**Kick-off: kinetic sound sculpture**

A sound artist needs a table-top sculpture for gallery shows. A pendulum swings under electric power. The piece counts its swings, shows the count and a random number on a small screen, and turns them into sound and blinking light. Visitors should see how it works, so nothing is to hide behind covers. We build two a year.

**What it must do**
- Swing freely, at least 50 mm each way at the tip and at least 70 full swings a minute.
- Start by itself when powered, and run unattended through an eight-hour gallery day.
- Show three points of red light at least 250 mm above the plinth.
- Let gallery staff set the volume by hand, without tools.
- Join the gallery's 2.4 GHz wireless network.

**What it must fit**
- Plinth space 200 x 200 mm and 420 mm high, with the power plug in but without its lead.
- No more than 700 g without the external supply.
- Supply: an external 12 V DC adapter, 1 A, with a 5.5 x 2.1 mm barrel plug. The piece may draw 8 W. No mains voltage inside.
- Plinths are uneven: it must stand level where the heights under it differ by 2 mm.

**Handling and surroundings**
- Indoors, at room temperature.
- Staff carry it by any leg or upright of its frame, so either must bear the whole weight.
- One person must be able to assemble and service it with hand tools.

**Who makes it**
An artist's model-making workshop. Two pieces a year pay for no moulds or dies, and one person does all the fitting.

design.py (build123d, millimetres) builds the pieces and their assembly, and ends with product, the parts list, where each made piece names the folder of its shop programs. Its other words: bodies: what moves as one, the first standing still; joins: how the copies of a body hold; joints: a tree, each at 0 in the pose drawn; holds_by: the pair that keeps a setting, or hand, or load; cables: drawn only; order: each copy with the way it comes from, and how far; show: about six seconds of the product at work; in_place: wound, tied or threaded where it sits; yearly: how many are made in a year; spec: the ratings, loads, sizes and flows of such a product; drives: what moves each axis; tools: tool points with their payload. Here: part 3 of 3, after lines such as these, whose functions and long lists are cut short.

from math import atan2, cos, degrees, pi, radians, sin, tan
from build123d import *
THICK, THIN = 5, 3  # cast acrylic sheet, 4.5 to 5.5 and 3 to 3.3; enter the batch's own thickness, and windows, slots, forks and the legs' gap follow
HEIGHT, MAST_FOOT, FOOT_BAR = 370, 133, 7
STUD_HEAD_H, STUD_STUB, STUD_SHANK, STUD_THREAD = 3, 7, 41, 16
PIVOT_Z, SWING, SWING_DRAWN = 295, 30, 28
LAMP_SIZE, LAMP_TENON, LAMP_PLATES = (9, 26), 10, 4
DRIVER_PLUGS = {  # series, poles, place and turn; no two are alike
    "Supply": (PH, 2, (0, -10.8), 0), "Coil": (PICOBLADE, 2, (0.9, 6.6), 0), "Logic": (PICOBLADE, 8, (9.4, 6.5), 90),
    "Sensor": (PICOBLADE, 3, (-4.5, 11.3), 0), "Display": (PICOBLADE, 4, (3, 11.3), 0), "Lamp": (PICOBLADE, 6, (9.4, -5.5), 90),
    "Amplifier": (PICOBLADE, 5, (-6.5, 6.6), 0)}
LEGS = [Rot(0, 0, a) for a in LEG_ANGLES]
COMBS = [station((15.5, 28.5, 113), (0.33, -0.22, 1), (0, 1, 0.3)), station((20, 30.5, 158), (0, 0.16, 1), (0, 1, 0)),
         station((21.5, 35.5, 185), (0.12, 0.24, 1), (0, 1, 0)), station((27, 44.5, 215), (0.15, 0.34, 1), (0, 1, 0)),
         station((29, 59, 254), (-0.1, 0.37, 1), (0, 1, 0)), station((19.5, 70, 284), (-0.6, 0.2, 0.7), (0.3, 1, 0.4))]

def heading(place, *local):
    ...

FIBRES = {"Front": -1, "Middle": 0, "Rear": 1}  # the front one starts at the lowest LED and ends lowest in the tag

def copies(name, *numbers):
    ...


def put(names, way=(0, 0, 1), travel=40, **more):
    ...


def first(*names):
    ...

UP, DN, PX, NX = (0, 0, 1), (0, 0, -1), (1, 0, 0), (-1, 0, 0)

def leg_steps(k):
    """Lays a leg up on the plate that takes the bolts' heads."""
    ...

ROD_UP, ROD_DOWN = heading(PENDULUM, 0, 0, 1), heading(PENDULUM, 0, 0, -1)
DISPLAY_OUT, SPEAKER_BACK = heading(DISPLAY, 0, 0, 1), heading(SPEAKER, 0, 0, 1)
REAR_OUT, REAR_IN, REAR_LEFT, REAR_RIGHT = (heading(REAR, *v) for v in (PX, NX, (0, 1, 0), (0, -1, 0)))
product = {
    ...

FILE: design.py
    "order": [
        # The hub is bolted up first; each leg then slides on until its fork seats, and one screw draws its cleat up
        first("Hub plate-1"), put(copies("Hub short bolt", 1, 2), DN), put(copies("Gap nut", 1, 2)), put("Hub spacer-1"), put("Hub plate-2"),
        put("Hub long bolt-1", DN), put("Hub nut-1"),
        *[step for k, leg in enumerate(LEGS) for step in (
            {"group": f"leg {k + 1}", "steps": leg_steps(k)}, put(f"@leg {k + 1}", heading(leg, *PX)), put(f"Hub top bolt-{k + 1}"))],
        {"group": "pendulum", "steps": [
            first("Arbor-1"), *[put([f"Bearing outer ring-{k}", f"Bearing inner ring-{k}"], way) for k, way in ((1, NX), (2, PX))],
            put("Pendulum rod-1", ROD_DOWN, 60), put("Carrier plate-1", PX), put(copies("Carrier core", 1, 2), NX), put(copies("Core screw", 1, 2), NX),
            put("Carrier cap-1", NX), put(copies("Cap screw", 1, 2), NX), *[put(f"Rod nut-{k}", ROD_UP) for k in (1, 2, 3)], put("Sensor magnet-1", PX),
            put("Rod nut-4", ROD_DOWN), put("Tip magnet-1", ROD_DOWN), put("Tip sleeve-1", ROD_DOWN)]},
        # Pivot and mast are each laid up flat, on their first plate
        {"group": "pivot", "steps": [
            first("Tapped cheek-1"), put("Arm tie-1", NX), put(copies("Dowel", 1, 2), NX), put("Cheek spacer-1", NX), put("@pendulum", NX), put("Cheek-1", NX)]},
        {"group": "aerial", "steps": [first("Aerial bracket-1"), put("Aerial socket-1", DN), put("Aerial nut-1")]},
        {"group": "mast", "steps": [
            first("Mast plate-1"), put("Blade-1", NX), put("Fibre tag-1", NX), put([*copies("Mast tie", 1, 2, 3), "Blade tie-1"], PX),
            put(copies("Outer nut", 1, 2, 3, 7), NX), put(copies("Inner nut", 1, 2, 3, 4), PX), put(copies("Inner nut", 5, 6, 7, 8), PX),
            put("Blade screw-1", NX), put("@aerial", PX), put("Pillar-1", PX),
            put("@pivot", PX), put("Outer nut-9", NX), put(["Cheek cap screw-1", *copies("Cheek pan screw", 1, 2)], NX),
            put("Mast plate-2", PX), put(copies("Outer nut", 4, 5, 6, 8), PX), put("Pillar screw-1", PX), put([*copies("Cheek cap screw", 2, 3), "Cheek pan screw-3"], PX),
            put("Speaker-1", SPEAKER_BACK), put(["Sensor board-1", "Sensor pins-1"]), put("Lead tape-1", SPEAKER_BACK), put("Speaker connector-1", SPEAKER_BACK)]},
        put("Deck post-1"), put("Deck sleeve-1"), put("@mast", UP, 60), put(copies("Mast screw", 1, 2), DN),
        # Deck, coil and aerial go into the finished mast, and come out of it again
        {"put": ["Deck-1"], "path": [[0, 0, THIN + 1], [50, 0, 0]]}, {"put": ["Centre stud-1"], "path": [[0, 0, STUD_SHANK + 1], [0, 5, 0], [50, 0, 0]]},
        put("Hub washer-1", DN), put("Centre washer-1", DN), put("Centre nut-1", DN), put("Deck screw-1", UP, 12),
        {"put": ["Electromagnet-1"], "path": [[0, 0, STUD_STUB + 0.5], [50, 0, 0]]}, {"put": ["Aerial-1"], "path": [[0, 0, 6.5], [0, -12, 0], [0, 0, 70]]},
        put("Display plate-1", DISPLAY_OUT), put(copies("Plate screw", 1, 2, 3, 4), DISPLAY_OUT), put(copies("Display post", 1, 2, 3, 4), DISPLAY_OUT),
        put(["Display-1", "Display glass-1"], DISPLAY_OUT), put("Display bezel-1", DISPLAY_OUT), put(copies("Display screw", 1, 2, 3, 4), DISPLAY_OUT),
        {"group": "back", "steps": [first("Back plate-1"), put(copies("Insert", 1, 2), REAR_OUT), put("Power socket-1", REAR_OUT), put("Socket nut-1", REAR_IN)]},
        put("@back", REAR_OUT), put(copies("Back screw", 1, 2, 3, 4), REAR_OUT),
        put(["Controller-1", "Controller pins-1"], REAR_OUT), put(copies("Controller screw", 1, 2), REAR_OUT),
        {"group": "driver", "steps": [first("Driver board-1"), put([f"{name} connector-1" for name in DRIVER_PLUGS], REAR_IN)]},
        put(copies("Driver post", 1, 2), REAR_IN), put("@driver", REAR_IN), put(copies("Driver screw", 1, 2), REAR_IN),
        put(["Amplifier-1", "Potentiometer-1", "Potentiometer shaft-1"], REAR_RIGHT, 25), put("Potentiometer nut-1", REAR_LEFT, 20), put("Knob-1", REAR_LEFT, 20),
        {"group": "lamps", "steps": [
            first("LED plate-1"), put(copies("Lamp screw", 1, 2), REAR_OUT), put(copies("Lamp nut", 1, 2), REAR_IN),
            *[step for k in range(1, LAMP_PLATES) for step in (put(f"Fibre plate-{k}", REAR_IN), put(copies("Lamp nut", 2 * k + 1, 2 * k + 2), REAR_IN))],
            put(copies("LED", 1, 2, 3), REAR_OUT), put(copies("Resistor", 1, 2, 3), REAR_OUT)]},
        put("@lamps", REAR_RIGHT), put("Foam pad-1", REAR_RIGHT), put("Blinker-1", REAR_RIGHT),
        put(copies("Fibre comb", *range(1, len(COMBS) + 1)), PX), {"put": [f"{name} fibre-1" for name in FIBRES], "in_place": "threaded"},
        {"put": copies("Cable tie", 1, 2), "in_place": "tied"},
        put("Power plug-1", REAR_OUT),
    ],
    "show": [{"light": True, "seconds": 0.1},
             *[{"move": {"swing": SWING_DRAWN + (-1) ** k * SWING, "volume": 25 * max(0, 6 - abs(k - 8))}, "seconds": 0.35} for k in range(15)],
             {"move": {"swing": 0}, "seconds": 0.35}],
    "spec": {"grams": 560, "size": [None, None, HEIGHT], "volts": 12, "watts": 8},
}
